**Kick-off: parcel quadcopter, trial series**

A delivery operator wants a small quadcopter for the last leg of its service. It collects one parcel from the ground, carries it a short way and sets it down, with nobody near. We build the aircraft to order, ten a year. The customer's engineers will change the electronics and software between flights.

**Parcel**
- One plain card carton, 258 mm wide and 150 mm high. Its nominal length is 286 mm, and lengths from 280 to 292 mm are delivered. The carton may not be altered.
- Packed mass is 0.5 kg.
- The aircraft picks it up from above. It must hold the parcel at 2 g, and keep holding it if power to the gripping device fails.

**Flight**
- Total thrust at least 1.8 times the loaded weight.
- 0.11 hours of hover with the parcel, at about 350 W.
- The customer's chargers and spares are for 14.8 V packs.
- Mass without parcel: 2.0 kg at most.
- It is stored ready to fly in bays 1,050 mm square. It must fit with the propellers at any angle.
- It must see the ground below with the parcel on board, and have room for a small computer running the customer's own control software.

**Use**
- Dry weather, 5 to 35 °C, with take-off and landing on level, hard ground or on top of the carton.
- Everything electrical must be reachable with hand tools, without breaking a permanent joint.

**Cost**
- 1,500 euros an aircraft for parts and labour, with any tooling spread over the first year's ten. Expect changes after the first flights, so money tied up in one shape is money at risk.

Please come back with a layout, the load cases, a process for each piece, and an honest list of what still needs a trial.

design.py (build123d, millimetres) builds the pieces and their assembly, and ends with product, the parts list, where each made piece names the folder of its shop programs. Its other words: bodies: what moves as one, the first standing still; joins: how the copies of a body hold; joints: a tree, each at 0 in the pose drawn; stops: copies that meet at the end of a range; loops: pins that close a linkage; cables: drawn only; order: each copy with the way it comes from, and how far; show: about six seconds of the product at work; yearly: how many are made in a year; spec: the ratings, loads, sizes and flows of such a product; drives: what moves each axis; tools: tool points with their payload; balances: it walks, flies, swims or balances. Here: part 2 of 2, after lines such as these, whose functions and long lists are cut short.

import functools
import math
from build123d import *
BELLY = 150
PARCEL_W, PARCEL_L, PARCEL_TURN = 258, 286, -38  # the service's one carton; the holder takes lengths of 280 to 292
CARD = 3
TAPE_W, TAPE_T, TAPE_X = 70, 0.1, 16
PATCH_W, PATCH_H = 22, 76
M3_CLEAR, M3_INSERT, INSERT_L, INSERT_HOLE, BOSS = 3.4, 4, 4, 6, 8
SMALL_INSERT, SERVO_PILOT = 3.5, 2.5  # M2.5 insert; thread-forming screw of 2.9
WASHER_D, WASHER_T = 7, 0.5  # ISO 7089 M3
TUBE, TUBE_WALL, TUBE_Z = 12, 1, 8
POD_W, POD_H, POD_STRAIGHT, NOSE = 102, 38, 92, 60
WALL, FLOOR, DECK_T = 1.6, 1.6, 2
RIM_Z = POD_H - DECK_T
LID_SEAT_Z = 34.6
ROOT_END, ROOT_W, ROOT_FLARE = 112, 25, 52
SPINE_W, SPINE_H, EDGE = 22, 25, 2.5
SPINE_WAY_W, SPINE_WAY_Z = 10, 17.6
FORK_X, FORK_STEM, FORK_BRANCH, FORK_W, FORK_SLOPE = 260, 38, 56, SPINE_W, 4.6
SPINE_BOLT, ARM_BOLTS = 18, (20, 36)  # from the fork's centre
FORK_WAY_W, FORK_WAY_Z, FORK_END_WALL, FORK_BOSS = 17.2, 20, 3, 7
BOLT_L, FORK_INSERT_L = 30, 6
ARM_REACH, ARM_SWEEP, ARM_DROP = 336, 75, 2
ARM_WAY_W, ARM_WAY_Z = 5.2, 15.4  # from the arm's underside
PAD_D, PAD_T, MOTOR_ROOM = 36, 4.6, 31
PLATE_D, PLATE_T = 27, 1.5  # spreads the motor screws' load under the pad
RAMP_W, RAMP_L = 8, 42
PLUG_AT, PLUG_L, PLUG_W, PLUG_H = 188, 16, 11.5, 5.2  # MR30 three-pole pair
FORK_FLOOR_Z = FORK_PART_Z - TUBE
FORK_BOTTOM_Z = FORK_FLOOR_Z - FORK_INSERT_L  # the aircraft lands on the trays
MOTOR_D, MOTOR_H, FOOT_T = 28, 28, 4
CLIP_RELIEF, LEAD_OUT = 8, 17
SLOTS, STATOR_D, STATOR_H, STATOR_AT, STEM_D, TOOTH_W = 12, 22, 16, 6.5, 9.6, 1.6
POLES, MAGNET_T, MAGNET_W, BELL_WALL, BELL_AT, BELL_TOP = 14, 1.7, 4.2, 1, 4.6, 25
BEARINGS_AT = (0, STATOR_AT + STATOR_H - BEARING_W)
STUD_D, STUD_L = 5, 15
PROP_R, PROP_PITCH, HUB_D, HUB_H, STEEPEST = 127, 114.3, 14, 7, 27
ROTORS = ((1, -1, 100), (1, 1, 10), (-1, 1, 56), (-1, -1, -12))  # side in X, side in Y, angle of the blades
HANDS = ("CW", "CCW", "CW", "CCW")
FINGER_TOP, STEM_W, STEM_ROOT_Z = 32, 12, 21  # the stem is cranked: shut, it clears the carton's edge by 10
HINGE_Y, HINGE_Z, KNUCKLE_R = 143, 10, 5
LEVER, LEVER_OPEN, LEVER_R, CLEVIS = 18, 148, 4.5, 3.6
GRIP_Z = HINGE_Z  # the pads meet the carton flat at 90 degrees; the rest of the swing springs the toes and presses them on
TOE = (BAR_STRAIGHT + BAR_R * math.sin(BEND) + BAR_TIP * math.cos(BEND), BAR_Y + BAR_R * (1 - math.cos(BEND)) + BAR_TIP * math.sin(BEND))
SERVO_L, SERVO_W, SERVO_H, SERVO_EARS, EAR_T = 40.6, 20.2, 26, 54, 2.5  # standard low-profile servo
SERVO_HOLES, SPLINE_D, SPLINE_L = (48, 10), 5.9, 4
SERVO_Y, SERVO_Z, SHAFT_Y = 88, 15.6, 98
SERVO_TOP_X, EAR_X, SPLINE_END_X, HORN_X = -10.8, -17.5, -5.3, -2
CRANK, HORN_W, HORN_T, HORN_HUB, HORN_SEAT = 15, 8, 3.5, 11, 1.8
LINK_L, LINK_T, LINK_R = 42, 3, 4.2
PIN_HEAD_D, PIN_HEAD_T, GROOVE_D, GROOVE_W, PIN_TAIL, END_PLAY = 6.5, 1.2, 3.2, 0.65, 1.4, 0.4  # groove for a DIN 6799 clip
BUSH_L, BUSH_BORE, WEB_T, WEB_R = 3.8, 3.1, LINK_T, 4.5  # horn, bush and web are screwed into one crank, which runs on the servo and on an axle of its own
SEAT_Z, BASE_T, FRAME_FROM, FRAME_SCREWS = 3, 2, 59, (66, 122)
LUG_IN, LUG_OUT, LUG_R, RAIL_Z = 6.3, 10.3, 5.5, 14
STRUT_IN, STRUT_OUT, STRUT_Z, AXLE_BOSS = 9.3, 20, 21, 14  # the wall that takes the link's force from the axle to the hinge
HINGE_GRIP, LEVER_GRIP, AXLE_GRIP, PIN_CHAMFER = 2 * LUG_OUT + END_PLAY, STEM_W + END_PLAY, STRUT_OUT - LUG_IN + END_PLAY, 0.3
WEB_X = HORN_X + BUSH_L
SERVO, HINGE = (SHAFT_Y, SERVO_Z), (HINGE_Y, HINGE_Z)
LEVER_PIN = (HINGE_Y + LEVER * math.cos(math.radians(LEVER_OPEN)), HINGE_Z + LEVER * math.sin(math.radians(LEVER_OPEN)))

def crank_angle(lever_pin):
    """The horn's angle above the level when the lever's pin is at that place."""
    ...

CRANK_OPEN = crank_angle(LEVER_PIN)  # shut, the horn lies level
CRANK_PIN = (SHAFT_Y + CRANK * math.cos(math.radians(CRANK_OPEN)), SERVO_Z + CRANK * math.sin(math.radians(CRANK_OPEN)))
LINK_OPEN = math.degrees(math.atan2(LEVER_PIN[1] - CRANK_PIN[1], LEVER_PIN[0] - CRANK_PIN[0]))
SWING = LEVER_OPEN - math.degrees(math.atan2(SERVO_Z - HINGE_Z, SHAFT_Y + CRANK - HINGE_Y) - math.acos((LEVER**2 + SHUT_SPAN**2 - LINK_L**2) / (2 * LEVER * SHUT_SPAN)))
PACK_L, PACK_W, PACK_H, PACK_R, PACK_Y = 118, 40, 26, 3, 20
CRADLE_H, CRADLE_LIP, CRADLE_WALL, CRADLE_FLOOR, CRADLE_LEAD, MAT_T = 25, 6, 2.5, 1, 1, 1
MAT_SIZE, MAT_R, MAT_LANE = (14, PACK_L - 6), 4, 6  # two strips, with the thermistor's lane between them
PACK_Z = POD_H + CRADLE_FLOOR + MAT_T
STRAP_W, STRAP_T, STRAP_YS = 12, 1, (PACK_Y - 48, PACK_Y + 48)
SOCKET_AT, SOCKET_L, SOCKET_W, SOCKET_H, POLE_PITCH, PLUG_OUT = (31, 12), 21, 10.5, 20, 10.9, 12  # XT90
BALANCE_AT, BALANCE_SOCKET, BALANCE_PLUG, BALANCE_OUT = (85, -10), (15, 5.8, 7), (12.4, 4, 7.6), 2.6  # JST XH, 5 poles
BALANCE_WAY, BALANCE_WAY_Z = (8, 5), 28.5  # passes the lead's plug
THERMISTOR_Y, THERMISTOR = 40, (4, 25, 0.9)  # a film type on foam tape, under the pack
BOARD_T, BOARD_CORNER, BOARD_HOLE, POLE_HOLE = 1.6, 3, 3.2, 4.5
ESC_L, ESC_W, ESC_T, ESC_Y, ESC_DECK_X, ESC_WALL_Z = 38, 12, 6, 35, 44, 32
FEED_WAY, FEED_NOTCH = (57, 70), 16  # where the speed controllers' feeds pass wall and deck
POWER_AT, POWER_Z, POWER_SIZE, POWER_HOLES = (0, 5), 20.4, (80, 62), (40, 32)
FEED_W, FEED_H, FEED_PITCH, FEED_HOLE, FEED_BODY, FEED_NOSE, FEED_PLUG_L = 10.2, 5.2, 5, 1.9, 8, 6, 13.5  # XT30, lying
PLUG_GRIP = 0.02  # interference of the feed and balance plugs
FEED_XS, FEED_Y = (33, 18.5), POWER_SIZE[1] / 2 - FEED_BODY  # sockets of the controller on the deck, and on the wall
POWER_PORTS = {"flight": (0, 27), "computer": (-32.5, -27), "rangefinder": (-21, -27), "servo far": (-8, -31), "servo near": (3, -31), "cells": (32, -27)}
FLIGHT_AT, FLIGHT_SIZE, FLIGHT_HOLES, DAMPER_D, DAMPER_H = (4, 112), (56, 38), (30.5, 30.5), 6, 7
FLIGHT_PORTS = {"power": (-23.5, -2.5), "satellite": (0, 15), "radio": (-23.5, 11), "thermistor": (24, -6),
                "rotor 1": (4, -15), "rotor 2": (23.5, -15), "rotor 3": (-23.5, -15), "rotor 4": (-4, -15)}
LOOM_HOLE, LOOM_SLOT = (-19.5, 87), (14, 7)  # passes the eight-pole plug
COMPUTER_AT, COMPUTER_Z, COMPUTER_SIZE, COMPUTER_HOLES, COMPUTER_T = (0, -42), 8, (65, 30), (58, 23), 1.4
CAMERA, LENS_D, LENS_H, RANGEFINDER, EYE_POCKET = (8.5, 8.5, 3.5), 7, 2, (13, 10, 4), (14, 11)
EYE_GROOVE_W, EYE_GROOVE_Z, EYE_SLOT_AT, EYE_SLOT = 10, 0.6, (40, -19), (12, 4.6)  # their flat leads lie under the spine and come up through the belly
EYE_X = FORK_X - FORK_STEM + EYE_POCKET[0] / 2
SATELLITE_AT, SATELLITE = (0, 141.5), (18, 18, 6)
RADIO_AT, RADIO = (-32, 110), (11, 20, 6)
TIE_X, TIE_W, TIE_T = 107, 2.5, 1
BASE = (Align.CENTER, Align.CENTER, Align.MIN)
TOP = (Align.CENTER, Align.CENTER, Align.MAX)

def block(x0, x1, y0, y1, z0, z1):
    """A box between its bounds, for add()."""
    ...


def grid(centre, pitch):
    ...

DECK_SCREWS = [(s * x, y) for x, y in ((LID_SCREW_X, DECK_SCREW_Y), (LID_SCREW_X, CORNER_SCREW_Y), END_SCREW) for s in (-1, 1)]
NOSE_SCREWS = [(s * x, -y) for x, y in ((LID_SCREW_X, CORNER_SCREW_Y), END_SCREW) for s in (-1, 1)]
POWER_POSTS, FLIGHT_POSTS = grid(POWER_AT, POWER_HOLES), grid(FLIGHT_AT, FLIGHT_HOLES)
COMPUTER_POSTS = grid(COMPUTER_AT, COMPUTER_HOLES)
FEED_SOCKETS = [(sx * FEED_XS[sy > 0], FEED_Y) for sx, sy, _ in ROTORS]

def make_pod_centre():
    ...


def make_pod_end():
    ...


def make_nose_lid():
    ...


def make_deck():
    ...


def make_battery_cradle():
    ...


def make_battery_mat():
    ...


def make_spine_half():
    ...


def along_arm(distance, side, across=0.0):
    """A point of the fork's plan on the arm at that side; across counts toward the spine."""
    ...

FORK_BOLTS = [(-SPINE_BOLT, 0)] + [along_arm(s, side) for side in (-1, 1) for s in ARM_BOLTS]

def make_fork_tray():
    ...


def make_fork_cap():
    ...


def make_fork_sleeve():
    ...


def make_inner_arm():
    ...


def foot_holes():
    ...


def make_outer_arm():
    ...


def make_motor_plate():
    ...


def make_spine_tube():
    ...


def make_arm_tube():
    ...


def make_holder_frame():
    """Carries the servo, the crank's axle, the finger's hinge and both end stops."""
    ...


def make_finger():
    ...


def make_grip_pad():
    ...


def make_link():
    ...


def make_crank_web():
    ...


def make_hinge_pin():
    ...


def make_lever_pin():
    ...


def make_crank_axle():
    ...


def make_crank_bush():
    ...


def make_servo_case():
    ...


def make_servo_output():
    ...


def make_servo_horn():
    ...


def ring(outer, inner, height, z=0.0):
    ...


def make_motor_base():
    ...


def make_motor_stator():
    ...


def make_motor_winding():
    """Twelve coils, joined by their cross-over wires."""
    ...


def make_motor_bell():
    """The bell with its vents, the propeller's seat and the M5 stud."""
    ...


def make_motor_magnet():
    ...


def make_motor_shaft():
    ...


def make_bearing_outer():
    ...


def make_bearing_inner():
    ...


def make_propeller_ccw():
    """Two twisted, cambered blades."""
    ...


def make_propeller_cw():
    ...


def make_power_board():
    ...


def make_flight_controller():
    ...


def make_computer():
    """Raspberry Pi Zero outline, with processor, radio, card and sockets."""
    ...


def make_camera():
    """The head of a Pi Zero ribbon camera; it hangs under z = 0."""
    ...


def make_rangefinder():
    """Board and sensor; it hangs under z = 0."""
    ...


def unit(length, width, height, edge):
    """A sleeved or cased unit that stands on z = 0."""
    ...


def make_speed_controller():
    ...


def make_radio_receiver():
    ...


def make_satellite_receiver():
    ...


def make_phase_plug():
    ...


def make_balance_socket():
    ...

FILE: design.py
def make_balance_plug():
    return unit(*BALANCE_PLUG, 0.3)


def make_thermistor():
    return unit(*THERMISTOR, 0.3)


def make_battery():
    return unit(PACK_W, PACK_L, PACK_H, PACK_R)


def xt90_section(z, inset=0.0):
    """The keyed outline of the XT90 pair."""
    with BuildSketch(Plane.XY.offset(z)) as outline:
        Rectangle(SOCKET_W - 2 * inset, SOCKET_L - 2 * inset)
        chamfer(outline.vertices().group_by(Axis.Y)[0], 2.6 - inset / 2)
    return outline.sketch


def make_battery_socket():
    with BuildPart() as socket:
        extrude(xt90_section(0), SOCKET_H)
        extrude(xt90_section(SOCKET_H / 2, 0.8), SOCKET_H / 2, mode=Mode.SUBTRACT)
        with GridLocations(0, POLE_PITCH, 1, 2):
            Cylinder(4.5 / 2, SOCKET_H - 1, align=BASE)
            Cylinder(4.2 / 2, BOARD_T + 1, align=TOP)
    return socket.part


def make_battery_plug():
    with BuildPart() as plug:
        extrude(xt90_section(SOCKET_H), PLUG_OUT)
        extrude(xt90_section(SOCKET_H / 2 + 0.2, 0.9), SOCKET_H / 2)
        with GridLocations(0, POLE_PITCH, 1, 2):
            Cylinder(4.5 / 2, SOCKET_H, align=BASE, mode=Mode.SUBTRACT)
    return plug.part


def xt30_section(y, inset=0.0):
    """The keyed outline of the XT30 pair, which lies on z = 0 along Y."""
    with BuildSketch(Plane.XZ.offset(-y)) as outline:
        with Locations((0, FEED_H / 2)):
            Rectangle(FEED_W - 2 * inset, FEED_H - 2 * inset)
        chamfer(outline.vertices().group_by(Axis.X)[0], 1.6 - inset / 2)
    return outline.sketch


def make_feed_socket():
    """XT30 socket with bent pins, which stand in the board at y = 0."""
    with BuildPart() as socket:
        extrude(xt30_section(2), FEED_BODY - 2, dir=(0, 1, 0))
        extrude(xt30_section(FEED_BODY, 0.7), FEED_NOSE, dir=(0, 1, 0))
        with Locations((0, 0, FEED_H / 2)), GridLocations(FEED_PITCH, 0, 2, 1):
            Cylinder(1.6 / 2, FEED_H / 2 + BOARD_T + 1, align=TOP)
            Box(1.8, 4, 1.8, align=(Align.CENTER, Align.CENTER, Align.MIN))
    return socket.part


def make_feed_plug():
    with BuildPart() as plug:
        extrude(xt30_section(FEED_BODY), FEED_PLUG_L, dir=(0, 1, 0))
        extrude(xt30_section(FEED_BODY, 0.7 + PLUG_GRIP / 2), FEED_NOSE + 0.2, dir=(0, 1, 0), mode=Mode.SUBTRACT)
    return plug.part


def make_battery_strap():
    """Drawn tight round the battery and the deck under it."""
    with BuildPart() as strap:
        with BuildSketch(Plane.XZ) as band:
            with Locations((0, RIM_Z)):
                Rectangle(PACK_W, PACK_Z + PACK_H - RIM_Z, align=(Align.CENTER, Align.MIN))
            inside = fillet(band.vertices().group_by(Axis.Y)[-1], PACK_R)
            offset(amount=STRAP_T)
            add(inside, mode=Mode.SUBTRACT)
        extrude(amount=STRAP_W / 2, both=True)
    return strap.part


def make_cable_tie():
    flare = ROOT_W + (ROOT_FLARE - ROOT_W) * (ROOT_END - TIE_X + TIE_W / 2) / (ROOT_END - POD_W / 2 + WALL)
    with BuildPart() as tie:
        with BuildSketch(Plane.YZ):
            inside = Polygon((-ROOT_W / 2, 0), (ROOT_W / 2, 0), (flare / 2, SPINE_H), (-flare / 2, SPINE_H), align=None)
            offset(amount=TIE_T)
            add(inside, mode=Mode.SUBTRACT)
        extrude(amount=TIE_W / 2, both=True)
        with Locations((0, -ROOT_W / 2 + 3, SPINE_H + TIE_T / 2)):
            Box(4.6, 4.6, 3.6, align=BASE)
    return tie.part


def make_damper():
    """Rubber bobbin with an M3 stud below and an M3 thread on top."""
    with BuildPart() as damper:
        Cylinder(DAMPER_D / 2, DAMPER_H, align=BASE)
        Cylinder(3 / 2, 4.5, align=TOP)
        with Locations((0, 0, DAMPER_H)):
            Cylinder(3 / 2, 4.5, align=TOP, mode=Mode.SUBTRACT)
    return damper.part


def make_parcel():
    height = BELLY - TAPE_T
    with BuildPart() as carton:
        Box(PARCEL_W, PARCEL_L, height, align=BASE)
        fillet(carton.edges().filter_by(Axis.Y), 2)
        with Locations((0, 0, CARD)):
            Box(PARCEL_W - 2 * CARD, PARCEL_L - 2 * CARD, height - 2 * CARD, align=BASE, mode=Mode.SUBTRACT)
    return carton.part


def make_parcel_tape():
    """Over the flaps' seam and down both ends, with a second piece at the front."""
    half = PARCEL_L / 2
    with BuildPart() as tape:
        add(block(TAPE_X - TAPE_W / 2, TAPE_X + TAPE_W / 2, -half - TAPE_T, half + TAPE_T, 2, BELLY))
        add(block(TAPE_X - TAPE_W / 2 - PATCH_W, TAPE_X, -half - TAPE_T, -half, 2, PATCH_H))
        Box(PARCEL_W, PARCEL_L, BELLY - TAPE_T, align=BASE, mode=Mode.SUBTRACT)
    return tape.part


# ---------------------------------------------------------------- standard parts
def button_screw(length):
    """ISO 7380, M3."""
    with BuildPart() as screw:
        with BuildSketch(Plane.XZ):
            with BuildLine():
                Polyline((1.15, 1.65), (0, 1.65), (0, -length), (1.15, -length), (1.5, 0.35 - length), (1.5, 0), (2.85, 0), (2.85, 0.25))
                ThreePointArc((2.85, 0.25), (2.2, 1.1), (1.15, 1.65))
            make_face()
        revolve(axis=Axis.Z)
        with BuildSketch(Plane.XY.offset(1.65)):
            RegularPolygon(1, 6, major_radius=False)
        extrude(amount=-1, mode=Mode.SUBTRACT)
    return screw.part


def sunk_screw(length):
    """ISO 10642, M3."""
    with BuildPart() as screw:
        with BuildSketch(Plane.XZ):
            Polygon((0, 0), (0, -length), (1.2, -length), (1.5, 0.3 - length), (1.5, -1.86), (3.36, 0), align=None)
        revolve(axis=Axis.Z)
        with BuildSketch():
            RegularPolygon(1, 6, major_radius=False)
        extrude(amount=-1.3, mode=Mode.SUBTRACT)
    return screw.part


def pan_screw(d, length, head_d, head_h, point):
    """ISO 7045, or with a long point a thread-forming screw."""
    with BuildPart() as screw:
        with BuildSketch(Plane.XZ):
            tip = max(d / 2 - point, 0.1 * d)
            Polygon((0, head_h), (0, -length), (tip, -length), (d / 2, point - length), (d / 2, 0), (head_d / 2, 0), (head_d / 2, head_h / 2), (head_d / 3, head_h), align=None)
        revolve(axis=Axis.Z)
        with BuildSketch(Plane.XY.offset(head_h)):
            Rectangle(d, d / 4)
            Rectangle(d / 4, d)
        extrude(amount=-head_h / 2, mode=Mode.SUBTRACT)
    return screw.part


def lock_nut(d, flats, hexagon_h, height):
    """ISO 7040."""
    with BuildPart() as nut:
        with BuildSketch():
            RegularPolygon(flats / 2, 6, major_radius=False)
        extrude(amount=hexagon_h)
        with Locations((0, 0, hexagon_h)):
            Cone(0.47 * flats, 0.4 * flats, height - hexagon_h, align=BASE)
        Hole(d / 2)
    return nut.part


def e_clip(groove, outside):
    """DIN 6799."""
    with BuildPart() as clip:
        with BuildSketch():
            Circle(outside / 2)
            Circle(groove / 2, mode=Mode.SUBTRACT)
            Rectangle(outside, 0.8 * groove, align=(Align.MIN, Align.CENTER), mode=Mode.SUBTRACT)
        extrude(amount=0.6)
    return clip.part


# ---------------------------------------------------------------- places
POD = Pos(0, 0, BELLY)
ENDS = [POD * Rot(0, 0, turn) for turn in (180, 0)]  # holder A at -Y, holder B at +Y
SIDES = [POD * Rot(0, 0, turn) for turn in (0, 180)]
FORKS = [side * Pos(FORK_X, 0, 0) for side in SIDES]
ARMS = [FORKS[sx < 0] * Rot(0, 0, sx * sy * ARM_SWEEP) * Pos(0, 0, -ARM_DROP) for sx, sy, _ in ROTORS]
MOTORS = [arm * Pos(ARM_REACH, 0, PAD_T) for arm in ARMS]
BELLS = [Pos(motor.position) * Rot(0, 0, rotor[2]) for motor, rotor in zip(MOTORS, ROTORS)]
ESCS = [POD * (Pos(sx * POD_W / 2, ESC_Y, ESC_WALL_Z) * Rot(0, sx * 90, 0) if sy > 0 else Pos(sx * ESC_DECK_X, ESC_Y, POD_H)) for sx, sy, _ in ROTORS]
PARCEL = Rot(0, 0, PARCEL_TURN)
FLIP = Rot(180, 0, 0)
POWER_TOP, FLIGHT_TOP = POWER_Z + BOARD_T, POD_H + DAMPER_H + BOARD_T
BALANCE_TOP = SPINE_H + BALANCE_SOCKET[2] + BALANCE_OUT
FEEDS = [POD * Pos(POWER_AT[0] + x, POWER_AT[1] + y, POWER_TOP) for x, y in FEED_SOCKETS]


def across(point, x=0.0, turn=0.0):
    """A place on a pivot (y, z) of the holder, with its z along X."""
    return Location(Plane.YZ) * Pos(*point, x) * Rot(0, 0, turn)


if __name__ == "__main__":
    pod_end, spine_half, fork_tray, fork_cap = make_pod_end(), make_spine_half(), make_fork_tray(), make_fork_cap()
    inner_arm, outer_arm, arm_tube, phase_plug = make_inner_arm(), make_outer_arm(), make_arm_tube(), make_phase_plug()
    motor_base, stator, winding, bell = make_motor_base(), make_motor_stator(), make_motor_winding(), make_motor_bell()
    magnet, shaft, bearing_outer, bearing_inner = make_motor_magnet(), make_motor_shaft(), make_bearing_outer(), make_bearing_inner()
    ccw, cw, esc, strap, tie, damper = make_propeller_ccw(), make_propeller_cw(), make_speed_controller(), make_battery_strap(), make_cable_tie(), make_damper()
    holder_frame, finger, grip_pad, link = make_holder_frame(), make_finger(), make_grip_pad(), make_link()
    hinge_pin, lever_pin, crank_bush, crank_web, crank_axle = make_hinge_pin(), make_lever_pin(), make_crank_bush(), make_crank_web(), make_crank_axle()
    fork_sleeve, motor_plate, mat, feed_socket, feed_plug = make_fork_sleeve(), make_motor_plate(), make_battery_mat(), make_feed_socket(), make_feed_plug()
    servo_case, servo_output, horn = make_servo_case(), make_servo_output(), make_servo_horn()
    insert, small_insert = ring(M3_INSERT, 3, INSERT_L, -INSERT_L), ring(SMALL_INSERT, 2.5, INSERT_L, -INSERT_L)
    m3x5, m3x6, m3x10, fork_bolt, sunk, crank_screw = button_screw(5), button_screw(6), button_screw(10), button_screw(BOLT_L), sunk_screw(8), sunk_screw(10)
    servo_screw, computer_screw, fork_washer = pan_screw(2.9, 9.5, 5.5, 2.4, 2.3), pan_screw(2.5, 6, 5, 2.1, 0.3), ring(WASHER_D, 3.2, WASHER_T)
    fork_insert, prop_nut, prop_washer = ring(M3_INSERT, 3, FORK_INSERT_L, -FORK_INSERT_L), lock_nut(5, 8, 4.7, 6.2), ring(10, 5.3, 1)
    pin_clip, motor_clip = e_clip(GROOVE_D, 7), e_clip(2.3, 4.8)

    assembly = Compound(children=[
        POD * make_pod_centre(),  # Pod centre-1
        *[end * pod_end for end in ENDS],  # Pod end
        POD * make_deck(),  # Deck-1
        POD * make_nose_lid(),  # Nose lid-1
        *[POD * Pos(*p, LID_SEAT_Z) * insert for p in DECK_SCREWS + NOSE_SCREWS],  # Lid insert
        *[POD * Pos(*p, POD_H - 0.1) * sunk for p in DECK_SCREWS + NOSE_SCREWS],  # Lid screw
        POD * Pos(0, 0, TUBE_Z) * make_spine_tube(),  # Spine tube-1
        *[side * Pos(ROOT_END, 0, 0) * spine_half for side in SIDES],  # Spine half
        *[side * Pos(TIE_X, 0, 0) * tie for side in SIDES],  # Cable tie
        *[fork * fork_tray for fork in FORKS],  # Fork tray
        *[fork * fork_cap for fork in FORKS],  # Fork cap
        *[fork * Pos(*p, FORK_BOTTOM_Z) * FLIP * fork_insert for fork in FORKS for p in FORK_BOLTS],  # Fork insert
        *[fork * Pos(*p, FORK_FLOOR_Z) * fork_sleeve for fork in FORKS for p in FORK_BOLTS],  # Fork sleeve
        *[fork * Pos(*p, SPINE_H) * fork_washer for fork in FORKS for p in FORK_BOLTS],  # Fork washer
        *[fork * Pos(*p, SPINE_H + WASHER_T) * fork_bolt for fork in FORKS for p in FORK_BOLTS],  # Fork bolt
        *[arm * Pos(0, 0, TUBE_Z) * arm_tube for arm in ARMS],  # Arm tube
        *[arm * inner_arm for arm in ARMS],  # Inner arm
        *[arm * outer_arm for arm in ARMS],  # Outer arm
        *[arm * Pos(PLUG_AT, 0, ARM_WAY_Z) * phase_plug for arm in ARMS],  # Phase plug
        *[motor * motor_base for motor in MOTORS],  # Motor base
        *[motor * stator for motor in MOTORS],  # Motor stator
        *[motor * winding for motor in MOTORS],  # Motor winding
        *[motor * Pos(0, 0, z) * bearing_outer for motor in MOTORS for z in BEARINGS_AT],  # Motor bearing outer
        *[motor * Pos(0, 0, z) * bearing_inner for motor in MOTORS for z in BEARINGS_AT],  # Motor bearing inner
        *[place * shaft for place in BELLS],  # Motor shaft
        *[place * Pos(0, 0, -0.6) * motor_clip for place in BELLS],  # Motor clip
        *[place * bell for place in BELLS],  # Motor bell
        *[place * Rot(0, 0, k * 360 / POLES) * magnet for place in BELLS for k in range(POLES)],  # Motor magnet
        *[motor * Pos(0, 0, -PAD_T - PLATE_T) * motor_plate for motor in MOTORS],  # Motor plate
        *[motor * Pos(*p, -PAD_T - PLATE_T) * FLIP * m3x10 for motor in MOTORS for p in foot_holes()],  # Motor screw
        *[place * Pos(0, 0, MOTOR_H) * ccw for place, hand in zip(BELLS, HANDS) if hand == "CCW"],  # Propeller CCW
        *[place * Pos(0, 0, MOTOR_H) * cw for place, hand in zip(BELLS, HANDS) if hand == "CW"],  # Propeller CW
        *[place * Pos(0, 0, MOTOR_H + HUB_H) * prop_washer for place in BELLS],  # Propeller washer
        *[place * Pos(0, 0, MOTOR_H + HUB_H + 1) * prop_nut for place in BELLS],  # Propeller nut
        *[end * holder_frame for end in ENDS],  # Holder frame
        *[end * Pos(0, y, SEAT_Z) * FLIP * insert for end in ENDS for y in FRAME_SCREWS],  # Holder insert
        *[end * Pos(0, y, 0.1) * FLIP * sunk for end in ENDS for y in FRAME_SCREWS],  # Holder screw
        *[end * across(SERVO) * servo_case for end in ENDS],  # Servo case
        *[end * across(p, EAR_X - EAR_T) * FLIP * servo_screw for end in ENDS for p in grid((SERVO_Y, SERVO_Z), SERVO_HOLES)],  # Servo screw
        *[end * across(SERVO, 0, CRANK_OPEN) * servo_output for end in ENDS],  # Servo output
        *[end * across(SERVO, 0, CRANK_OPEN) * horn for end in ENDS],  # Servo horn
        *[end * across(SERVO, HORN_X - HORN_SEAT) * m3x6 for end in ENDS],  # Horn screw
        *[end * across(CRANK_PIN, WEB_X) * FLIP * crank_bush for end in ENDS],  # Crank bush
        *[end * across(SERVO, WEB_X, CRANK_OPEN) * crank_web for end in ENDS],  # Crank web
        *[end * across(SERVO, STRUT_OUT) * FLIP * crank_axle for end in ENDS],  # Crank axle
        *[end * across(SERVO, STRUT_OUT - AXLE_GRIP - 0.6, -90) * pin_clip for end in ENDS],  # Axle clip
        *[end * across(CRANK_PIN, WEB_X + WEB_T - 0.1) * crank_screw for end in ENDS],  # Crank screw
        *[end * across(CRANK_PIN, -LINK_T / 2, LINK_OPEN) * link for end in ENDS],  # Link
        *[end * finger for end in ENDS],  # Finger
        *[end * Pos(side * TOE[0], TOE[1], GRIP_Z) * grip_pad for end in ENDS for side in (-1, 1)],  # Grip pad
        *[end * across(LEVER_PIN, -STEM_W / 2) * lever_pin for end in ENDS],  # Lever pin
        *[end * across(LEVER_PIN, LEVER_GRIP - STEM_W / 2, -90) * pin_clip for end in ENDS],  # Lever clip
        *[end * across(HINGE, -LUG_OUT) * hinge_pin for end in ENDS],  # Hinge pin
        *[end * across(HINGE, HINGE_GRIP - LUG_OUT, -90) * pin_clip for end in ENDS],  # Hinge clip
        POD * Pos(*POWER_AT, POWER_Z) * make_power_board(),  # Power board-1
        *[POD * Pos(*p, POWER_Z) * insert for p in POWER_POSTS],  # Power insert
        *[POD * Pos(*p, POWER_TOP) * m3x6 for p in POWER_POSTS],  # Power screw
        POD * Pos(*SOCKET_AT, POWER_TOP) * make_battery_socket(),  # Battery socket-1
        POD * Pos(*SOCKET_AT, POWER_TOP) * make_battery_plug(),  # Battery plug-1
        *[place * feed_socket for place in FEEDS],  # Feed socket
        *[place * feed_plug for place in FEEDS],  # Feed plug
        POD * Pos(*COMPUTER_AT, COMPUTER_Z) * make_computer(),  # Computer-1
        *[POD * Pos(*p, COMPUTER_Z) * small_insert for p in COMPUTER_POSTS],  # Computer insert
        *[POD * Pos(*p, COMPUTER_Z + COMPUTER_T) * computer_screw for p in COMPUTER_POSTS],  # Computer screw
        POD * Pos(EYE_X, 0, EYE_GROOVE_Z) * make_camera(),  # Camera-1
        POD * Pos(-EYE_X, 0, EYE_GROOVE_Z) * make_rangefinder(),  # Rangefinder-1
        POD * Pos(*FLIGHT_AT, POD_H + DAMPER_H) * make_flight_controller(),  # Flight controller-1
        *[POD * Pos(*p, POD_H) * insert for p in FLIGHT_POSTS],  # Flight insert
        *[POD * Pos(*p, POD_H) * damper for p in FLIGHT_POSTS],  # Damper
        *[POD * Pos(*p, FLIGHT_TOP) * m3x5 for p in FLIGHT_POSTS],  # Flight screw
        POD * Pos(*SATELLITE_AT, POD_H) * make_satellite_receiver(),  # Satellite receiver-1
        POD * Pos(*RADIO_AT, POD_H) * make_radio_receiver(),  # Radio receiver-1
        *[place * esc for place in ESCS],  # Speed controller
        POD * Pos(0, PACK_Y, POD_H) * make_battery_cradle(),  # Battery cradle-1
        *[POD * Pos(side * (MAT_LANE + MAT_SIZE[0]) / 2, PACK_Y, POD_H + CRADLE_FLOOR) * mat for side in (-1, 1)],  # Battery mat
        POD * Pos(0, PACK_Y, PACK_Z) * make_battery(),  # Battery-1
        *[POD * Pos(0, y, 0) * strap for y in STRAP_YS],  # Battery strap
        POD * Pos(0, THERMISTOR_Y, POD_H + CRADLE_FLOOR) * make_thermistor(),  # Thermistor-1
        POD * Pos(*BALANCE_AT, SPINE_H) * make_balance_socket(),  # Balance socket-1
        POD * Pos(*BALANCE_AT, BALANCE_TOP - BALANCE_PLUG[2]) * make_balance_plug(),  # Balance plug-1
        PARCEL * make_parcel(),  # Parcel-1
        PARCEL * make_parcel_tape(),  # Parcel tape-1
    ])


# ---------------------------------------------------------------- the product
def copies(piece, count, set_number=0):
    """The names of one set of count copies."""
    return [f"{piece}-{set_number * count + k + 1}" for k in range(count)]


def point(place, x=0.0, y=0.0, z=0.0):
    return [round(v, 3) for v in (place * Pos(x, y, z)).position]


def way(place, x, y, z):
    return [round(b - a, 5) for a, b in zip(place.position, (place * Pos(x, y, z)).position)]


def printed(folder, finish="white plastic"):
    return {"folder": folder, "material": "PETG", "finish": finish}


def bought(name, finish, material, grams, **more):
    return {"bought": name, "finish": finish, "material": material, "grams": grams, **more}


def thread(male, d, pitch, start, end):
    return {"male": male, "d": d, "pitch": pitch, "from": list(start), "to": list(end)}


MOTOR = "brushless outrunner motor 2216, 880 rpm/V, 14.8 V 20 A"
SERVO_UNIT = "low-profile metal-geared servo 6 V 1.4 N m, 180 degrees, with 2.54 mm three-pole plug"

pieces = {
    "Pod centre": printed("pod_centre"),
    "Pod end": printed("pod_end"),
    "Deck": printed("deck"),
    "Nose lid": printed("nose_lid"),
    "Spine half": printed("spine_half"),
    "Fork tray": printed("fork_tray"),
    "Fork cap": printed("fork_cap"),
    "Inner arm": printed("inner_arm"),
    "Outer arm": printed("outer_arm"),
    "Holder frame": printed("holder_frame"),
    "Finger": printed("finger"),
    "Battery cradle": printed("battery_cradle", "black plastic"),
    "Link": {"folder": "link", "material": "aluminium 6061-T6", "finish": "aluminium"},
    "Crank web": {"folder": "crank_web", "material": "aluminium 6061-T6", "finish": "aluminium"},
    "Motor plate": {"folder": "motor_plate", "material": "aluminium 6061-T6", "finish": "aluminium"},
    "Fork sleeve": {"folder": "fork_sleeve", "material": "brass C360", "finish": "brass"},
    "Crank axle": {"folder": "crank_axle", "material": "stainless steel 303", "finish": "stainless steel"},
    "Hinge pin": {"folder": "hinge_pin", "material": "stainless steel 303", "finish": "stainless steel"},
    "Lever pin": {"folder": "lever_pin", "material": "stainless steel 303", "finish": "stainless steel"},
    "Crank bush": {"folder": "crank_bush", "material": "brass C360", "finish": "brass"},
    "Grip pad": {"folder": "grip_pad", "material": "rubber NR", "finish": "white rubber"},
    "Battery mat": {"folder": "battery_mat", "material": "rubber NR", "finish": "black rubber"},
    "Power board": {"folder": "power_board", "material": "FR4", "finish": "green plastic"},
    "Flight controller": {"folder": "flight_controller", "material": "FR4", "finish": "#3cb4aa plastic"},
    "Spine tube": bought("carbon fibre square tube 12 x 12 x 1, 530 long, cross-drilled", "black plastic", "carbon fibre", 36),
    "Arm tube": bought("carbon fibre square tube 12 x 12 x 1, 280 long, cross-drilled", "black plastic", "carbon fibre", 19),
    "Motor base": bought(MOTOR, "black paint", "aluminium", 7, threads=[thread(False, 3, 0.5, (x, y, 0), (x, y, FOOT_T)) for x, y in foot_holes()]),
    "Motor stator": bought(MOTOR, "steel", "steel", 15),
    "Motor winding": bought(MOTOR, "copper", "copper", 13),
    "Motor bearing outer": bought(MOTOR, "steel", "steel", 0.6),
    "Motor bearing inner": bought(MOTOR, "steel", "steel", 0.3),
    "Motor shaft": bought(MOTOR, "steel", "steel", 1.8),
    "Motor clip": bought(MOTOR, "blackened steel", "steel", 0.05),
    "Motor bell": bought(MOTOR, "black paint", "steel", 15, threads=[thread(True, STUD_D, 0.8, (0, 0, MOTOR_H + STUD_L), (0, 0, MOTOR_H + HUB_H - 1))]),
    "Motor magnet": bought(MOTOR, "nickel", "neodymium", 0.85),
    "Propeller CCW": bought("propeller 10 x 4.5 inch, anticlockwise", "#14161e plastic", "PA6-GF30", 12),
    "Propeller CW": bought("propeller 10 x 4.5 inch, clockwise", "#14161e plastic", "PA6-GF30", 12),
    "Speed controller": bought("brushless speed controller 14.8 V 35 A with current limit, sleeved", "#14161e plastic", "FR4", 12),
    "Phase plug": bought("MR30 three-pole connector pair 30 A", "#3c3c40 plastic", "PA6", 2.5),
    "Servo case": bought(SERVO_UNIT, "black plastic", "PA6-GF30", 44),
    "Servo output": bought(SERVO_UNIT, "brass", "steel", 1.7, threads=[thread(False, 3, 0.5, (0, 0, SPLINE_END_X), (0, 0, SPLINE_END_X - 6))]),
    "Servo horn": bought("aluminium servo horn, 25 teeth, M3 at 15 mm", "aluminium", "aluminium", 2, threads=[thread(False, 3, 0.5, (CRANK, 0, HORN_X), (CRANK, 0, HORN_X - HORN_T))]),
    "Battery": bought("lithium polymer battery 4S 14.8 V 3000 mAh 30C", "#f0603c plastic", "lithium polymer", 280),
    "Battery plug": bought("XT90 plug 90 A with cap", "black plastic", "PA6", 9),
    "Battery socket": bought("XT90 board socket 90 A", "black plastic", "PA6", 8),
    "Feed socket": bought("XT30 lying board socket 30 A", "#e6b41e plastic", "PA6", 1.5),
    "Feed plug": bought("XT30 plug 30 A", "#e6b41e plastic", "PA6", 1),
    "Balance plug": bought("JST XH balance plug, 5 poles", "black plastic", "PA6", 0.4),
    "Balance socket": bought("JST XH balance socket with lead, 5 poles", "black plastic", "PA6", 0.6),
    "Thermistor": bought("NTC film thermistor 10 kohm with lead", "black plastic", "epoxy", 0.2),
    "Battery strap": bought("hook-and-loop strap 12 x 200", "black fabric", "fabric", 2, flexible=True),
    "Cable tie": bought("cable tie 2.5 x 150", "white plastic", "PA6", 0.4, flexible=True),
    "Computer": bought("Raspberry Pi Zero 2 W computer 5 V 3 W", "green plastic", "FR4", 11),
    "Camera": bought("Pi Zero camera 8.5 x 8.5 on a 300 mm ribbon, 3.3 V", "black plastic", "FR4", 2),
    "Rangefinder": bought("time-of-flight distance sensor module VL53L1X 13 x 10, 5 V", "black plastic", "FR4", 1),
    "Satellite receiver": bought("GNSS receiver module 18 x 18 with patch antenna and compass, 5 V", "#787c82 plastic", "FR4", 5),
    "Radio receiver": bought("2.4 GHz radio receiver module, 5 V", "black plastic", "FR4", 3),
    "Damper": bought("vibration damping standoff M3 x 7", "white rubber", "rubber", 0.7,
                     threads=[thread(True, 3, 0.5, (0, 0, 0), (0, 0, -4.5)), thread(False, 3, 0.5, (0, 0, DAMPER_H), (0, 0, DAMPER_H - 4.5))]),
    # Every machine screw has a nylon locking patch; liquid threadlocker would craze the prints.
    **{name: {"bought": "INSERT M3x4"} for name in ("Lid insert", "Holder insert", "Power insert", "Flight insert")},
    **{name: {"bought": "ISO10642 M3x8", "finish": "stainless steel"} for name in ("Lid screw", "Holder screw")},
    "Motor screw": {"bought": "ISO7380 M3x10"},
    "Crank screw": {"bought": "ISO10642 M3x10"},
    **{name: {"bought": "ISO7380 M3x6"} for name in ("Horn screw", "Power screw")},
    **{name: {"bought": "DIN6799 3.2"} for name in ("Lever clip", "Hinge clip", "Axle clip")},
    "Flight screw": {"bought": "ISO7380 M3x5"},
    "Fork insert": {"bought": "INSERT M3x6"},
    "Fork bolt": {"bought": "ISO7380 M3x30", "finish": "stainless steel"},
    "Fork washer": {"bought": "ISO7089 M3", "finish": "stainless steel"},
    "Propeller washer": {"bought": "ISO7089 M5"},
    "Propeller nut": {"bought": "ISO7040 M5"},

    "Servo screw": {"bought": "TAPPING 2.9x9.5"},
    "Computer insert": {"bought": "INSERT M2.5x4"},
    "Computer screw": {"bought": "ISO7045 M2.5x6"},
    "Parcel": bought("packed carton 286 x 258 x 150", "#b08e58 paint", "card", 495, prop=True),
    "Parcel tape": bought("parcel tape 70 mm", "#1e2633 paint", "paper", 5, prop=True),
}


def wire(d, finish, corners):
    """A lead along corners in the pod's coordinates, each rounded to three diameters or more."""
    corners = [Vector(c) for c in corners]
    runs = [b - a for a, b in zip(corners, corners[1:])]
    stations = [(corners[0], runs[0])]
    for corner, before, after in zip(corners[1:], runs, runs[1:]):
        cut = max(3.1 * d * math.tan(math.radians(before.get_angle(after)) / 2), 0.4 * min(before.length, after.length, 20))
        stations += [(corner - before.normalized() * cut, before), (corner + after.normalized() * cut, after)]
    stations.append((corners[-1], runs[-1]))
    kept = [s for k, s in enumerate(stations) if k in (0, len(stations) - 1) or (s[0] - stations[k + 1][0]).dot(s[1].normalized()) < -1 and (s[0] - corners[0]).length > 1]
    return {"d": d, "finish": finish, "through": [["frame", point(POD, *p), [round(v, 4) for v in run.normalized()]] for p, run in kept]}


TREFOIL, ABREAST, STACKED = ((-1.05, -0.6), (0, 1.2), (1.05, -0.6)), ((-2.3, 0), (0, 0), (2.3, 0)), ((0, -2.3), (0, 2.3), (0, 0))


def phases(corners):
    """Three phase wires along corners (point, how the three lie there)."""
    line = [Vector(p) for p, _ in corners]
    lefts = [Vector(0, 0, 1).cross((line[min(k + 1, len(line) - 1)] - p).normalized() + (p - line[max(k - 1, 0)]).normalized() if 0 < k < len(line) - 1 else line[k + 1] - p if k == 0 else p - line[k - 1]).normalized() for k, p in enumerate(line)]
    return [wire(2, finish, [p + left * lie[n][0] + Vector(0, 0, lie[n][1]) for p, left, (_, lie) in zip(line, lefts, corners)])
            for n, finish in enumerate(("#6e1c20 rubber", "#2c2c30 rubber", "#2c2c30 rubber"))]


def motor_leads(sx, sy):
    """From the speed controller along the spine, round the fork's bolts and out along the arm, by way of the three-pole plug."""
    def arm(s, z, offset=0.0):
        x, y = along_arm(s, sy, offset)
        return (sx * (FORK_X + x), y, z - ARM_DROP)

    end, lane, aside, spine_z, arm_z = ESC_Y - ESC_L / 2, sy * SPINE_WAY_W / 4, (FORK_BOSS + FORK_WAY_W) / 4, SPINE_WAY_Z + 2.4, ARM_WAY_Z + 1.9
    wall_x, deck_z, mouth = sx * (POD_W + ESC_T) / 2, POD_H + ESC_T / 2, FORK_X - FORK_STEM
    if sy > 0:
        start = [((wall_x, end, ESC_WALL_Z), STACKED), ((wall_x, lane, ESC_WALL_Z - 1), TREFOIL), ((sx * 78, lane, spine_z), TREFOIL)]
    else:
        start = [((sx * ESC_DECK_X, end, deck_z), ABREAST), ((sx * ESC_DECK_X, lane, deck_z), TREFOIL), ((sx * 58, lane, deck_z), TREFOIL), ((sx * 84, lane, spine_z), TREFOIL)]
    fork = [(sx * (mouth + 1.5), lane - sy * 0.3, spine_z - 0.2), (sx * (mouth + 12), sy * (aside - 0.4), 16.4), (sx * (FORK_X - 13), sy * aside, 16.4), arm(14, 18, aside), arm(ARM_BOLTS[1] + 4, arm_z, aside), arm(FORK_BRANCH - 5, arm_z)]
    outer = [(arm(PLUG_AT + PLUG_L / 2, arm_z), TREFOIL), (arm(ARM_REACH - RAMP_L + 3.5, arm_z), TREFOIL), (arm(ARM_REACH - LEAD_OUT - 5, PAD_T + 2), ABREAST), (arm(ARM_REACH - LEAD_OUT, PAD_T + 2), ABREAST)]
    return phases(start + [(p, TREFOIL) for p in fork + [arm(PLUG_AT - PLUG_L / 2, arm_z)]]) + phases(outer)


def cores(d, finishes, step, corners):
    """A lead of several cores, each one step beside the last."""
    middle = (len(finishes) - 1) / 2
    return [wire(d, f"{finish} rubber", [Vector(c) + Vector(step) * (k - middle) for c in corners]) for k, finish in enumerate(finishes)]


def on_power(x, y, lift=1.3):
    return (POWER_AT[0] + x, POWER_AT[1] + y, POWER_TOP + lift)


def on_flight(port, dx=0.0, lift=1.5):
    return (FLIGHT_AT[0] + FLIGHT_PORTS[port][0] + dx, FLIGHT_AT[1] + FLIGHT_PORTS[port][1], FLIGHT_TOP + lift)


def controller_leads(sx):
    """Feeds and signal pairs of the two speed controllers at one side."""
    end, wall_x, deck_x, deck_z, leads = ESC_Y + ESC_L / 2, sx * (POD_W + ESC_T) / 2, sx * ESC_DECK_X, POD_H + ESC_T / 2, []
    deck_turn, wall_turn = FEED_WAY[1] - 3.5, FEED_WAY[0] + 5.4
    plug_y, plug_z = POWER_AT[1] + FEED_Y + FEED_BODY + FEED_PLUG_L, POWER_TOP + FEED_H / 2
    for finish, step in (("red rubber", FEED_PITCH / 2), ("black rubber", -FEED_PITCH / 2)):
        lane, z, (outer, inner) = deck_x + step, ESC_WALL_Z - sx * step, (sx * x + step for x in FEED_XS)
        leads.append(wire(2.6, finish, [(lane, end, deck_z), (lane, deck_turn, deck_z), (outer, deck_turn, plug_z), (outer, plug_y, plug_z)]))
        leads.append(wire(2.6, finish, [(wall_x, end, z), (wall_x, wall_turn, z), (inner, plug_y + 10, z - 2), (inner, plug_y, plug_z)]))
    pair, (on_deck, on_wall) = ("white", "white"), ("rotor 1", "rotor 2") if sx > 0 else ("rotor 4", "rotor 3")
    leads += cores(1, pair, (0.6, 0.9, 0), [(deck_x, end, deck_z + 1.8), (deck_x, 62, deck_z + 4), (sx * 40, 100, 55), on_flight(on_deck, 0, 18), on_flight(on_deck)])
    leads += cores(1, pair, (1.1, 0, 0), [(wall_x + sx, end, ESC_WALL_Z), (wall_x + sx * 4, 62, ESC_WALL_Z), (wall_x + sx * 3, 80, 22), (wall_x + sx, 100, 46), on_flight(on_wall, 0, 13), on_flight(on_wall)])
    return leads


def eye_lead(side):
    """From a fork's pocket along the groove under the spine, and up through the belly."""
    x, y, z = side * EYE_SLOT_AT[0], EYE_SLOT_AT[1], EYE_GROOVE_Z / 2
    return [(side * (EYE_X - (CAMERA if side > 0 else RANGEFINDER)[0] / 2), 0, z), (x + side * 3, 0, z), (x, -3, z), (x, y + 3, z), (x, y, z), (x, y, 4), (x, y, COMPUTER_Z + 2)]


TEAL, SERVO_CORES = "#6ed2c8", ("#5a3214", "red", "#e68c1e")
PACK_END, PLUG_TOP = PACK_Y + PACK_L / 2, POWER_TOP + SOCKET_H + PLUG_OUT
POLE_YS = (SOCKET_AT[1] + POLE_PITCH / 2, SOCKET_AT[1] - POLE_PITCH / 2)

# Rails:
#   14.8 V, 24 A in loaded hover and 72 A peak: battery -> 12 AWG leads -> XT90 plug, the hard isolator -> power board -> an XT30 plug and 16 AWG feed to each 35 A speed controller
#   Nothing switches or fuses this line, since a rotor that stops drops the aircraft. Each speed controller is set to limit its motor to 18 A: 0.19 N m and 11.5 N of thrust.
#   The pack's protection is the flight controller: the power board measures each cell by the balance lead and the current by shunts, the thermistor gives the pack's heat,
#   and on any of them, or a lost lead, it warns and lands. The pack is charged off the aircraft.
#   6 V, 4 A: 3 A fuse -> step-down converter on the power board -> shunt -> the two servos. Their current as the links pass centre tells whether a carton is gripped.
#   5 V, 2 A: 2 A fuse -> step-down converter on the power board -> computer, rangefinder and flight controller -> both receivers; 3.3 V is made on the flight controller
# Each rotor motor: its own speed controller, by three 18 AWG phases with a three-pole plug in the arm; no encoder, braked electrically.
# Each speed controller: a signal pair with a latching plug at the flight controller. The radio's kill switch stops all four through it.
# Each servo: its own lead and plug on a 2.54 mm header of the power board, which passes on the flight controller's pulses; plus is the middle pin, so a turned plug does no harm.
# Satellite receiver: six cores, the serial link and the compass's bus. Rangefinder: on the bus of the power board's monitors.
cables = [
    *[lead for sx, sy, _ in ROTORS for lead in motor_leads(sx, sy)],
    *[lead for sx in (1, -1) for lead in controller_leads(sx)],
    wire(4, "red rubber", [(SOCKET_AT[0], POLE_YS[0], PLUG_TOP), (SOCKET_AT[0], POLE_YS[0], PLUG_TOP + 14), (28, PACK_END + 13, 61), (2, PACK_END + 13, 58), (2, PACK_END, 58)]),
    wire(4, "black rubber", [(SOCKET_AT[0], POLE_YS[1], PLUG_TOP), (SOCKET_AT[0], POLE_YS[1], PLUG_TOP + 15), (36, PACK_END + 13, 55), (-4, PACK_END + 13, 52), (-4, PACK_END, 52)]),
    *cores(1, ("white", "white", "white", "white", "white"), (0.9, -0.7, 0), [(14, PACK_Y - PACK_L / 2, 48), (14, -49, 48), (44, -47, 46), (BALANCE_AT[0] - 8, BALANCE_AT[1] - 7, 43), (*BALANCE_AT, 43), (*BALANCE_AT, BALANCE_TOP)]),
    *cores(1, ("white", "white", "white", "red"), (0.9, 0, 0.7),
           [(BALANCE_AT[0] - BALANCE_SOCKET[0] / 2, BALANCE_AT[1], BALANCE_WAY_Z), (44, BALANCE_AT[1], BALANCE_WAY_Z), (44, -36, 26), (POWER_PORTS["cells"][0], -36, POWER_TOP + 2), on_power(*POWER_PORTS["cells"], 2)]),
    *cores(0.6, ("black", "black"), (0.8, 0, 0),
           [(0, THERMISTOR_Y + THERMISTOR[1] / 2, PACK_Z - MAT_T / 2), (0, 88, PACK_Z - MAT_T / 2), (36, 90, 41), (36, 106, 42), (36, 106, 56), on_flight("thermistor", 0, 9), on_flight("thermistor")]),
    *cores(0.8, ("white", TEAL, TEAL, "white", TEAL, "white", "black", "black"), (0.65, 0.5, 0),
           [on_power(*POWER_PORTS["flight"], 2.2), (0, 50, 24.2), (-3, 61, 29.5), (LOOM_HOLE[0], 72, 29.5), (*LOOM_HOLE, 29.5), (*LOOM_HOLE, 62), on_flight("power", 0, 15), on_flight("power")]),
    *cores(1.2, SERVO_CORES, (0, 0, 1.25), [(-33, SERVO_Y - SERVO_L / 2, SERVO_Z), (-33, 58, SERVO_Z), (-45, 44, 17), (-45, 20, 23), (-45, -38, 28), (-30, -52, 26),
                                            (POWER_PORTS["servo far"][0], -52, POWER_TOP + 1.3), on_power(*POWER_PORTS["servo far"])]),
    *cores(1.2, SERVO_CORES, (0, 0, 1.25), [(33, SERVO_L / 2 - SERVO_Y, SERVO_Z), (33, -54, SERVO_Z + 3), (POWER_PORTS["servo near"][0], -52, POWER_TOP + 1.3), on_power(*POWER_PORTS["servo near"])]),
    *cores(1, ("red", "white", "white", "black"), (1.25, 0, 0), [(-18, COMPUTER_AT[1] + 11.5, COMPUTER_Z + 3.9), (-18, COMPUTER_AT[1] + 11.5, 17), (-26, -44, 18),
                                                                 (POWER_PORTS["computer"][0], -42, POWER_TOP + 2), on_power(*POWER_PORTS["computer"], 2)]),
    wire(0.4, "white plastic", [*eye_lead(1), (EYE_SLOT_AT[0] - 2, COMPUTER_AT[1], COMPUTER_Z + 2), (COMPUTER_SIZE[0] / 2, COMPUTER_AT[1], COMPUTER_Z + 2)]),
    *cores(0.5, ("red", "white", "white", "black"), (-0.6, 0.6, 0), [*eye_lead(-1), (-EYE_SLOT_AT[0], -35, 18), (POWER_PORTS["rangefinder"][0], -38, 20), (POWER_PORTS["rangefinder"][0], -32, POWER_TOP + 2), on_power(*POWER_PORTS["rangefinder"], 2)]),
    *cores(0.8, ("white", TEAL, TEAL, "white", TEAL, "black"), (0.65, 0.65, 0), [(SATELLITE[0] / 2 - 1.7, SATELLITE_AT[1], 40), (22, SATELLITE_AT[1], 41), (30, 134, 60), on_flight("satellite", 0, 12), on_flight("satellite")]),
    *cores(1, ("white", TEAL, TEAL, "black"), (0.8, -0.8, 0), [(RADIO_AT[0], RADIO_AT[1] + RADIO[1] / 2 - 1.2, 41), (RADIO_AT[0], 128, 42), (RADIO_AT[0], 128, 55), on_flight("radio", 0, 10), on_flight("radio")]),
]

bodies = {"parcel": ["Parcel-1", "Parcel tape-1"]}
joints, loops, stops, drives = [], [], [], []
joins = [
    *[[end, "Pod centre-1", "glue"] for end in copies("Pod end", 2)],
    *[[sleeve, "Spine tube-1", "glue"] for sleeve in ["Pod centre-1", *copies("Spine half", 2), *copies("Fork tray", 2)]],
    *[[tie, "Pod centre-1", "tie"] for tie in copies("Cable tie", 2)],
    *[[name, f"Fork tray-{k + 1}", "press"] for k in range(2) for name in copies("Fork insert", 5, k)],
    *[[name, "Pod centre-1", "press"] for name in copies("Power insert", 4) + copies("Computer insert", 4) + copies("Lid insert", 4) + ["Lid insert-7", "Lid insert-8"]],
    *[[f"Lid insert-{n}", f"Pod end-{end}", "press"] for n, end in ((5, 2), (6, 2), (9, 1), (10, 1))],
    *[[name, "Deck-1", "press"] for name in copies("Flight insert", 4)],
    ["Battery cradle-1", "Deck-1", "glue"],
    *[[name, "Battery cradle-1", "glue"] for name in ["Thermistor-1", *copies("Battery mat", 2)]],
    ["Camera-1", "Fork tray-1", "glue"],
    ["Rangefinder-1", "Fork tray-2", "glue"],
    *[[name, "Deck-1", "glue"] for name in ("Speed controller-1", "Speed controller-4", "Satellite receiver-1", "Radio receiver-1")],
    *[[name, "Pod centre-1", "glue"] for name in ("Speed controller-2", "Speed controller-3")],
    *[[strap, held, "tie"] for strap in copies("Battery strap", 2) for held in ("Battery-1", "Deck-1")],
    *[[socket, "Power board-1", "solder"] for socket in ["Battery socket-1", *copies("Feed socket", 4)]],
    ["Balance socket-1", "Pod centre-1", "glue"],  # like speed controllers and receivers, on a hook-and-loop pad that peels off
    ["Battery plug-1", "Battery socket-1", "press"],
    *[[plug, socket, "press"] for plug, socket in zip(copies("Feed plug", 4), copies("Feed socket", 4))],
    ["Balance plug-1", "Balance socket-1", "press"],
    ["Parcel tape-1", "Parcel-1", "glue"],
]


def put(names, direction=None, travel=30, **more):
    step = {"put": [names] if isinstance(names, str) else names, **more}
    return {**step, "from": direction, "travel": travel} if direction else step


UP, DOWN = [0, 0, 1], [0, 0, -1]
arm_groups, holder_groups = [], []

for k, (sx, sy, _) in enumerate(ROTORS):
    n, rotor, outward = k + 1, f"rotor {k + 1}", way(ARMS[k], 1, 0, 0)
    propeller = f"Propeller {HANDS[k]}-{k // 2 + 1}"
    standing = [f"Motor {part}-{n}" for part in ("base", "stator", "winding")] + copies("Motor bearing outer", 2, k)
    turning = [f"Motor {part}-{n}" for part in ("bell", "shaft", "clip")] + copies("Motor bearing inner", 2, k) + copies("Motor magnet", POLES, k)
    bodies[rotor] = turning + [propeller, f"Propeller washer-{n}", f"Propeller nut-{n}"]
    joints.append({"name": rotor, "type": "hinge", "on": "frame", "moves": rotor, "at": point(MOTORS[k], 0, 0, STATOR_AT), "axis": UP})
    drives.append({"joint": rotor, "by": [f"Motor base-{n}", f"Motor bell-{n}"], "rated": 0.14, "peak": 0.19, "speed": 51600})  # 8,600 rpm, where the propeller takes the peak torque
    joins += [[f"Inner arm-{n}", f"Arm tube-{n}", "glue"], [f"Outer arm-{n}", f"Arm tube-{n}", "glue"], [f"Fork tray-{1 + (sx < 0)}", f"Arm tube-{n}", "glue"]]
    joins.append([f"Phase plug-{n}", f"Outer arm-{n}", "glue"])  # on a hook-and-loop pad that peels off
    arm_groups.append({"group": f"arm {n}", "steps": [
        put(f"Outer arm-{n}"),
        put(f"Arm tube-{n}", [-v for v in outward], 130),
        put(f"Inner arm-{n}", [-v for v in outward], 170),
        put(standing + turning, UP),
        put(f"Motor plate-{n}", DOWN),
        put(copies("Motor screw", 4, k), DOWN)]})

for k, (end, name) in enumerate(zip(ENDS, "AB")):
    n, axis, back = k + 1, way(end, -1, 0, 0), way(end, 1, 0, 0)
    horn, link, finger = f"horn {name}", f"link {name}", f"finger {name}"
    bodies[horn] = [f"{piece}-{n}" for piece in ("Servo output", "Servo horn", "Horn screw", "Crank bush", "Crank web", "Crank screw")]
    bodies[link] = [f"Link-{n}"]
    bodies[finger] = [f"{piece}-{n}" for piece in ("Finger", "Lever pin", "Lever clip")] + copies("Grip pad", 2, k)
    joints += [
        {"name": f"holder {name}", "type": "hinge", "on": "frame", "moves": horn, "at": point(end, SPLINE_END_X, *SERVO), "axis": axis, "range": [0, round(CRANK_OPEN, 1)]},
        {"name": link, "type": "hinge", "on": horn, "moves": link, "at": point(end, 0, *CRANK_PIN), "axis": axis},
        {"name": finger, "type": "hinge", "on": "frame", "moves": finger, "at": point(end, 0, *HINGE), "axis": axis, "range": [0, math.ceil(SWING)]}]
    loops.append({"between": [link, finger], "at": point(end, 0, *LEVER_PIN), "axis": axis})
    stops += [{"joint": f"holder {name}", "at": round(CRANK_OPEN, 1), "between": [f"Servo horn-{n}", f"Holder frame-{n}"]},
              {"joint": f"holder {name}", "at": 0, "between": [f"Finger-{n}", f"Holder frame-{n}"]}]
    drives.append({"joint": f"holder {name}", "by": [f"Servo case-{n}", f"Servo output-{n}"], "rated": 0.7, "peak": 1.4, "speed": 350})
    joins += [*[[pad, f"Finger-{n}", "glue"] for pad in copies("Grip pad", 2, k)], *[[insert, f"Holder frame-{n}", "press"] for insert in copies("Holder insert", 2, k)],
              [f"Lever clip-{n}", f"Lever pin-{n}", "snap"], [f"Hinge clip-{n}", f"Hinge pin-{n}", "snap"], [f"Axle clip-{n}", f"Crank axle-{n}", "snap"]]
    holder_groups += [
        {"group": finger, "steps": [
            put(f"Finger-{n}"), put(copies("Grip pad", 2, k), DOWN), put(f"Link-{n}", way(end, 0, -1, 0)), put(f"Lever pin-{n}", axis), put(f"Lever clip-{n}", UP)]},
        {"group": f"servo {name}", "steps": [put([f"Servo case-{n}", f"Servo output-{n}"]), put(f"Servo horn-{n}", back), put(f"Horn screw-{n}", back)]},
        {"group": f"holder {name}", "steps": [
            put(f"Holder frame-{n}"),
            put(copies("Holder insert", 2, k), DOWN),
            put(f"@servo {name}", axis),
            put(f"@{finger}", UP),
            put(f"Hinge pin-{n}", axis),
            put(f"Hinge clip-{n}", UP),
            put(f"Crank bush-{n}", back),
            put(f"Crank web-{n}", UP),
            put(f"Crank axle-{n}", back),
            put(f"Axle clip-{n}", UP),
            put(f"Crank screw-{n}", back),
            put(copies("Servo screw", 4, k), axis)]}]  # last, when the axle has lined the servo up

joints.insert(0, {"name": "flight", "type": "turn-slide", "on": "parcel", "moves": "frame", "at": [0, 0, BELLY], "axis": UP, "range": {"slide": [0, 250], "turn": [PARCEL_TURN, 0]}, "loose": True})

order = [
    put("Pod centre-1"),
    put(copies("Pod end", 2), DOWN, 40),
    put(copies("Lid insert", 10) + copies("Power insert", 4) + copies("Computer insert", 4), UP, 40),
    put("Spine tube-1", [1, 0, 0], 400),
    put("Spine half-1", [1, 0, 0], 170),
    put("Spine half-2", [-1, 0, 0], 170),
    *[{"group": f"tray {k + 1}", "steps": [put(f"Fork tray-{k + 1}"), put(copies("Fork insert", 5, k), DOWN)]} for k in range(2)],
    put(["@tray 1", "@tray 2"], DOWN),
    *arm_groups,
    put([f"@arm {n}" for n in (1, 2, 3, 4)], UP),
    put(copies("Fork sleeve", 10), UP, 40),
    put(["Camera-1", "Rangefinder-1"], DOWN),
    *holder_groups,
    put(["@holder A", "@holder B"], UP, 50),
    put(copies("Holder screw", 4), DOWN),
    put("Computer-1", UP, 40),
    put(copies("Computer screw", 4), UP, 40),
    {"group": "power board", "steps": [put("Power board-1"), put(["Battery socket-1", *copies("Feed socket", 4)], UP)]},
    put("@power board", UP),
    put(copies("Power screw", 4), UP),
    # every plug inside the pod goes in before the deck; the two controllers of the deck hang on their feeds until it is on
    put("Speed controller-2", [1, 0, 0]),
    put("Speed controller-3", [-1, 0, 0]),
    put(copies("Feed plug", 4), path=[[0, FEED_NOSE + 1, 0], [0, 0, 30]]),
    {"group": "deck", "steps": [
        put("Deck-1"),
        put(copies("Flight insert", 4), UP),
        put("Battery cradle-1", UP),
        put("Thermistor-1", UP),
        put(copies("Battery mat", 2), UP),
        put("Battery-1", UP),
        put(copies("Battery strap", 2), in_place="threaded")]},
    put("@deck", UP),
    put("Nose lid-1", UP),
    put(copies("Lid screw", 10), UP),
    put(["Speed controller-1", "Speed controller-4", "Satellite receiver-1", "Radio receiver-1", "Balance socket-1", *copies("Damper", 4)], UP),
    put("Flight controller-1", UP),
    put(copies("Flight screw", 4), UP),
    put(copies("Phase plug", 4), UP),
    put(copies("Fork cap", 2), UP),  # over the phase wires; the bonded arms stay put when a cap comes off
    put(copies("Fork washer", 10), UP),
    put(copies("Fork bolt", 10), UP, 40),
    put(copies("Cable tie", 2), in_place="tied"),
    put(["Battery plug-1", "Balance plug-1"], UP),
    put(copies("Propeller CCW", 2) + copies("Propeller CW", 2), UP),
    put(copies("Propeller washer", 4), UP),
    put(copies("Propeller nut", 4), UP),
    {"group": "parcel", "steps": [put("Parcel-1"), put("Parcel tape-1", UP, 160)]},
    put("@parcel", [0, -1, 0], 450),
]


def placed(steps):
    return [name for step in steps for name in (placed(step["steps"]) if "group" in step else step["put"]) if not name.startswith("@")]


bodies["frame"] = [name for name in placed(order) if not any(name in members for members in bodies.values())]


def spin(turns):
    """All four rotors, neighbours in opposite directions."""
    return {f"rotor {k + 1}": 360 * turns * (1 if hand == "CCW" else -1) for k, hand in enumerate(HANDS)}


TOUCH_PIN = (HINGE_Y + LEVER * math.sin(math.radians(LEVER_OPEN)), HINGE_Z - LEVER * math.cos(math.radians(LEVER_OPEN)))
PADS_TOUCH = round(CRANK_OPEN - crank_angle(TOUCH_PIN) - 0.2, 1)


def grip(angle):
    return {"holder A": angle, "holder B": angle}


product = {
    "name": "Parcel quadcopter",
    "yearly": 10,
    "pieces": pieces,
    "bodies": bodies,
    "joins": joins,
    "joints": joints,
    "loops": loops,
    "stops": stops,
    "drives": drives,
    "tools": [{"on": "Pod centre-1", "at": [0, 0, BELLY], "payload_kg": 0.5}],
    "balances": True,
    "cables": cables,
    "order": order,
    "show": [
        {"move": {**spin(3), "flight.slide": 120}, "seconds": 1, "steady": True},
        {"move": {**spin(6), "flight.turn": PARCEL_TURN}, "seconds": 1, "steady": True},
        {"move": {**spin(9), "flight.slide": 0}, "seconds": 1, "steady": True},
        {"move": {**spin(12), **grip(PADS_TOUCH)}, "seconds": 1, "steady": True},
        {"move": spin(15), "seconds": 1, "steady": True},
        {"move": {**spin(18), **grip(0)}, "seconds": 1, "steady": True},
        {"move": {**spin(21), "flight.slide": 240}, "seconds": 1, "steady": True},
    ],
    "spec": {
        "grams": 1750,
        "volts": 14.8,
        "watts": 350,
        "run_hours": 0.11,
        "size": [944, 881, 217],
        "loads": [{"on": f"Motor base-{k + 1}", "newtons": 11.5, "way": UP, "at": point(MOTORS[k])} for k in range(4)],
        "work": [{"drive": f"holder {name}", "by": "motor", "out": f"finger {name}", "travel": math.floor(SWING), "newtons": 1700, "rated": 1400} for name in "AB"],
    },
}
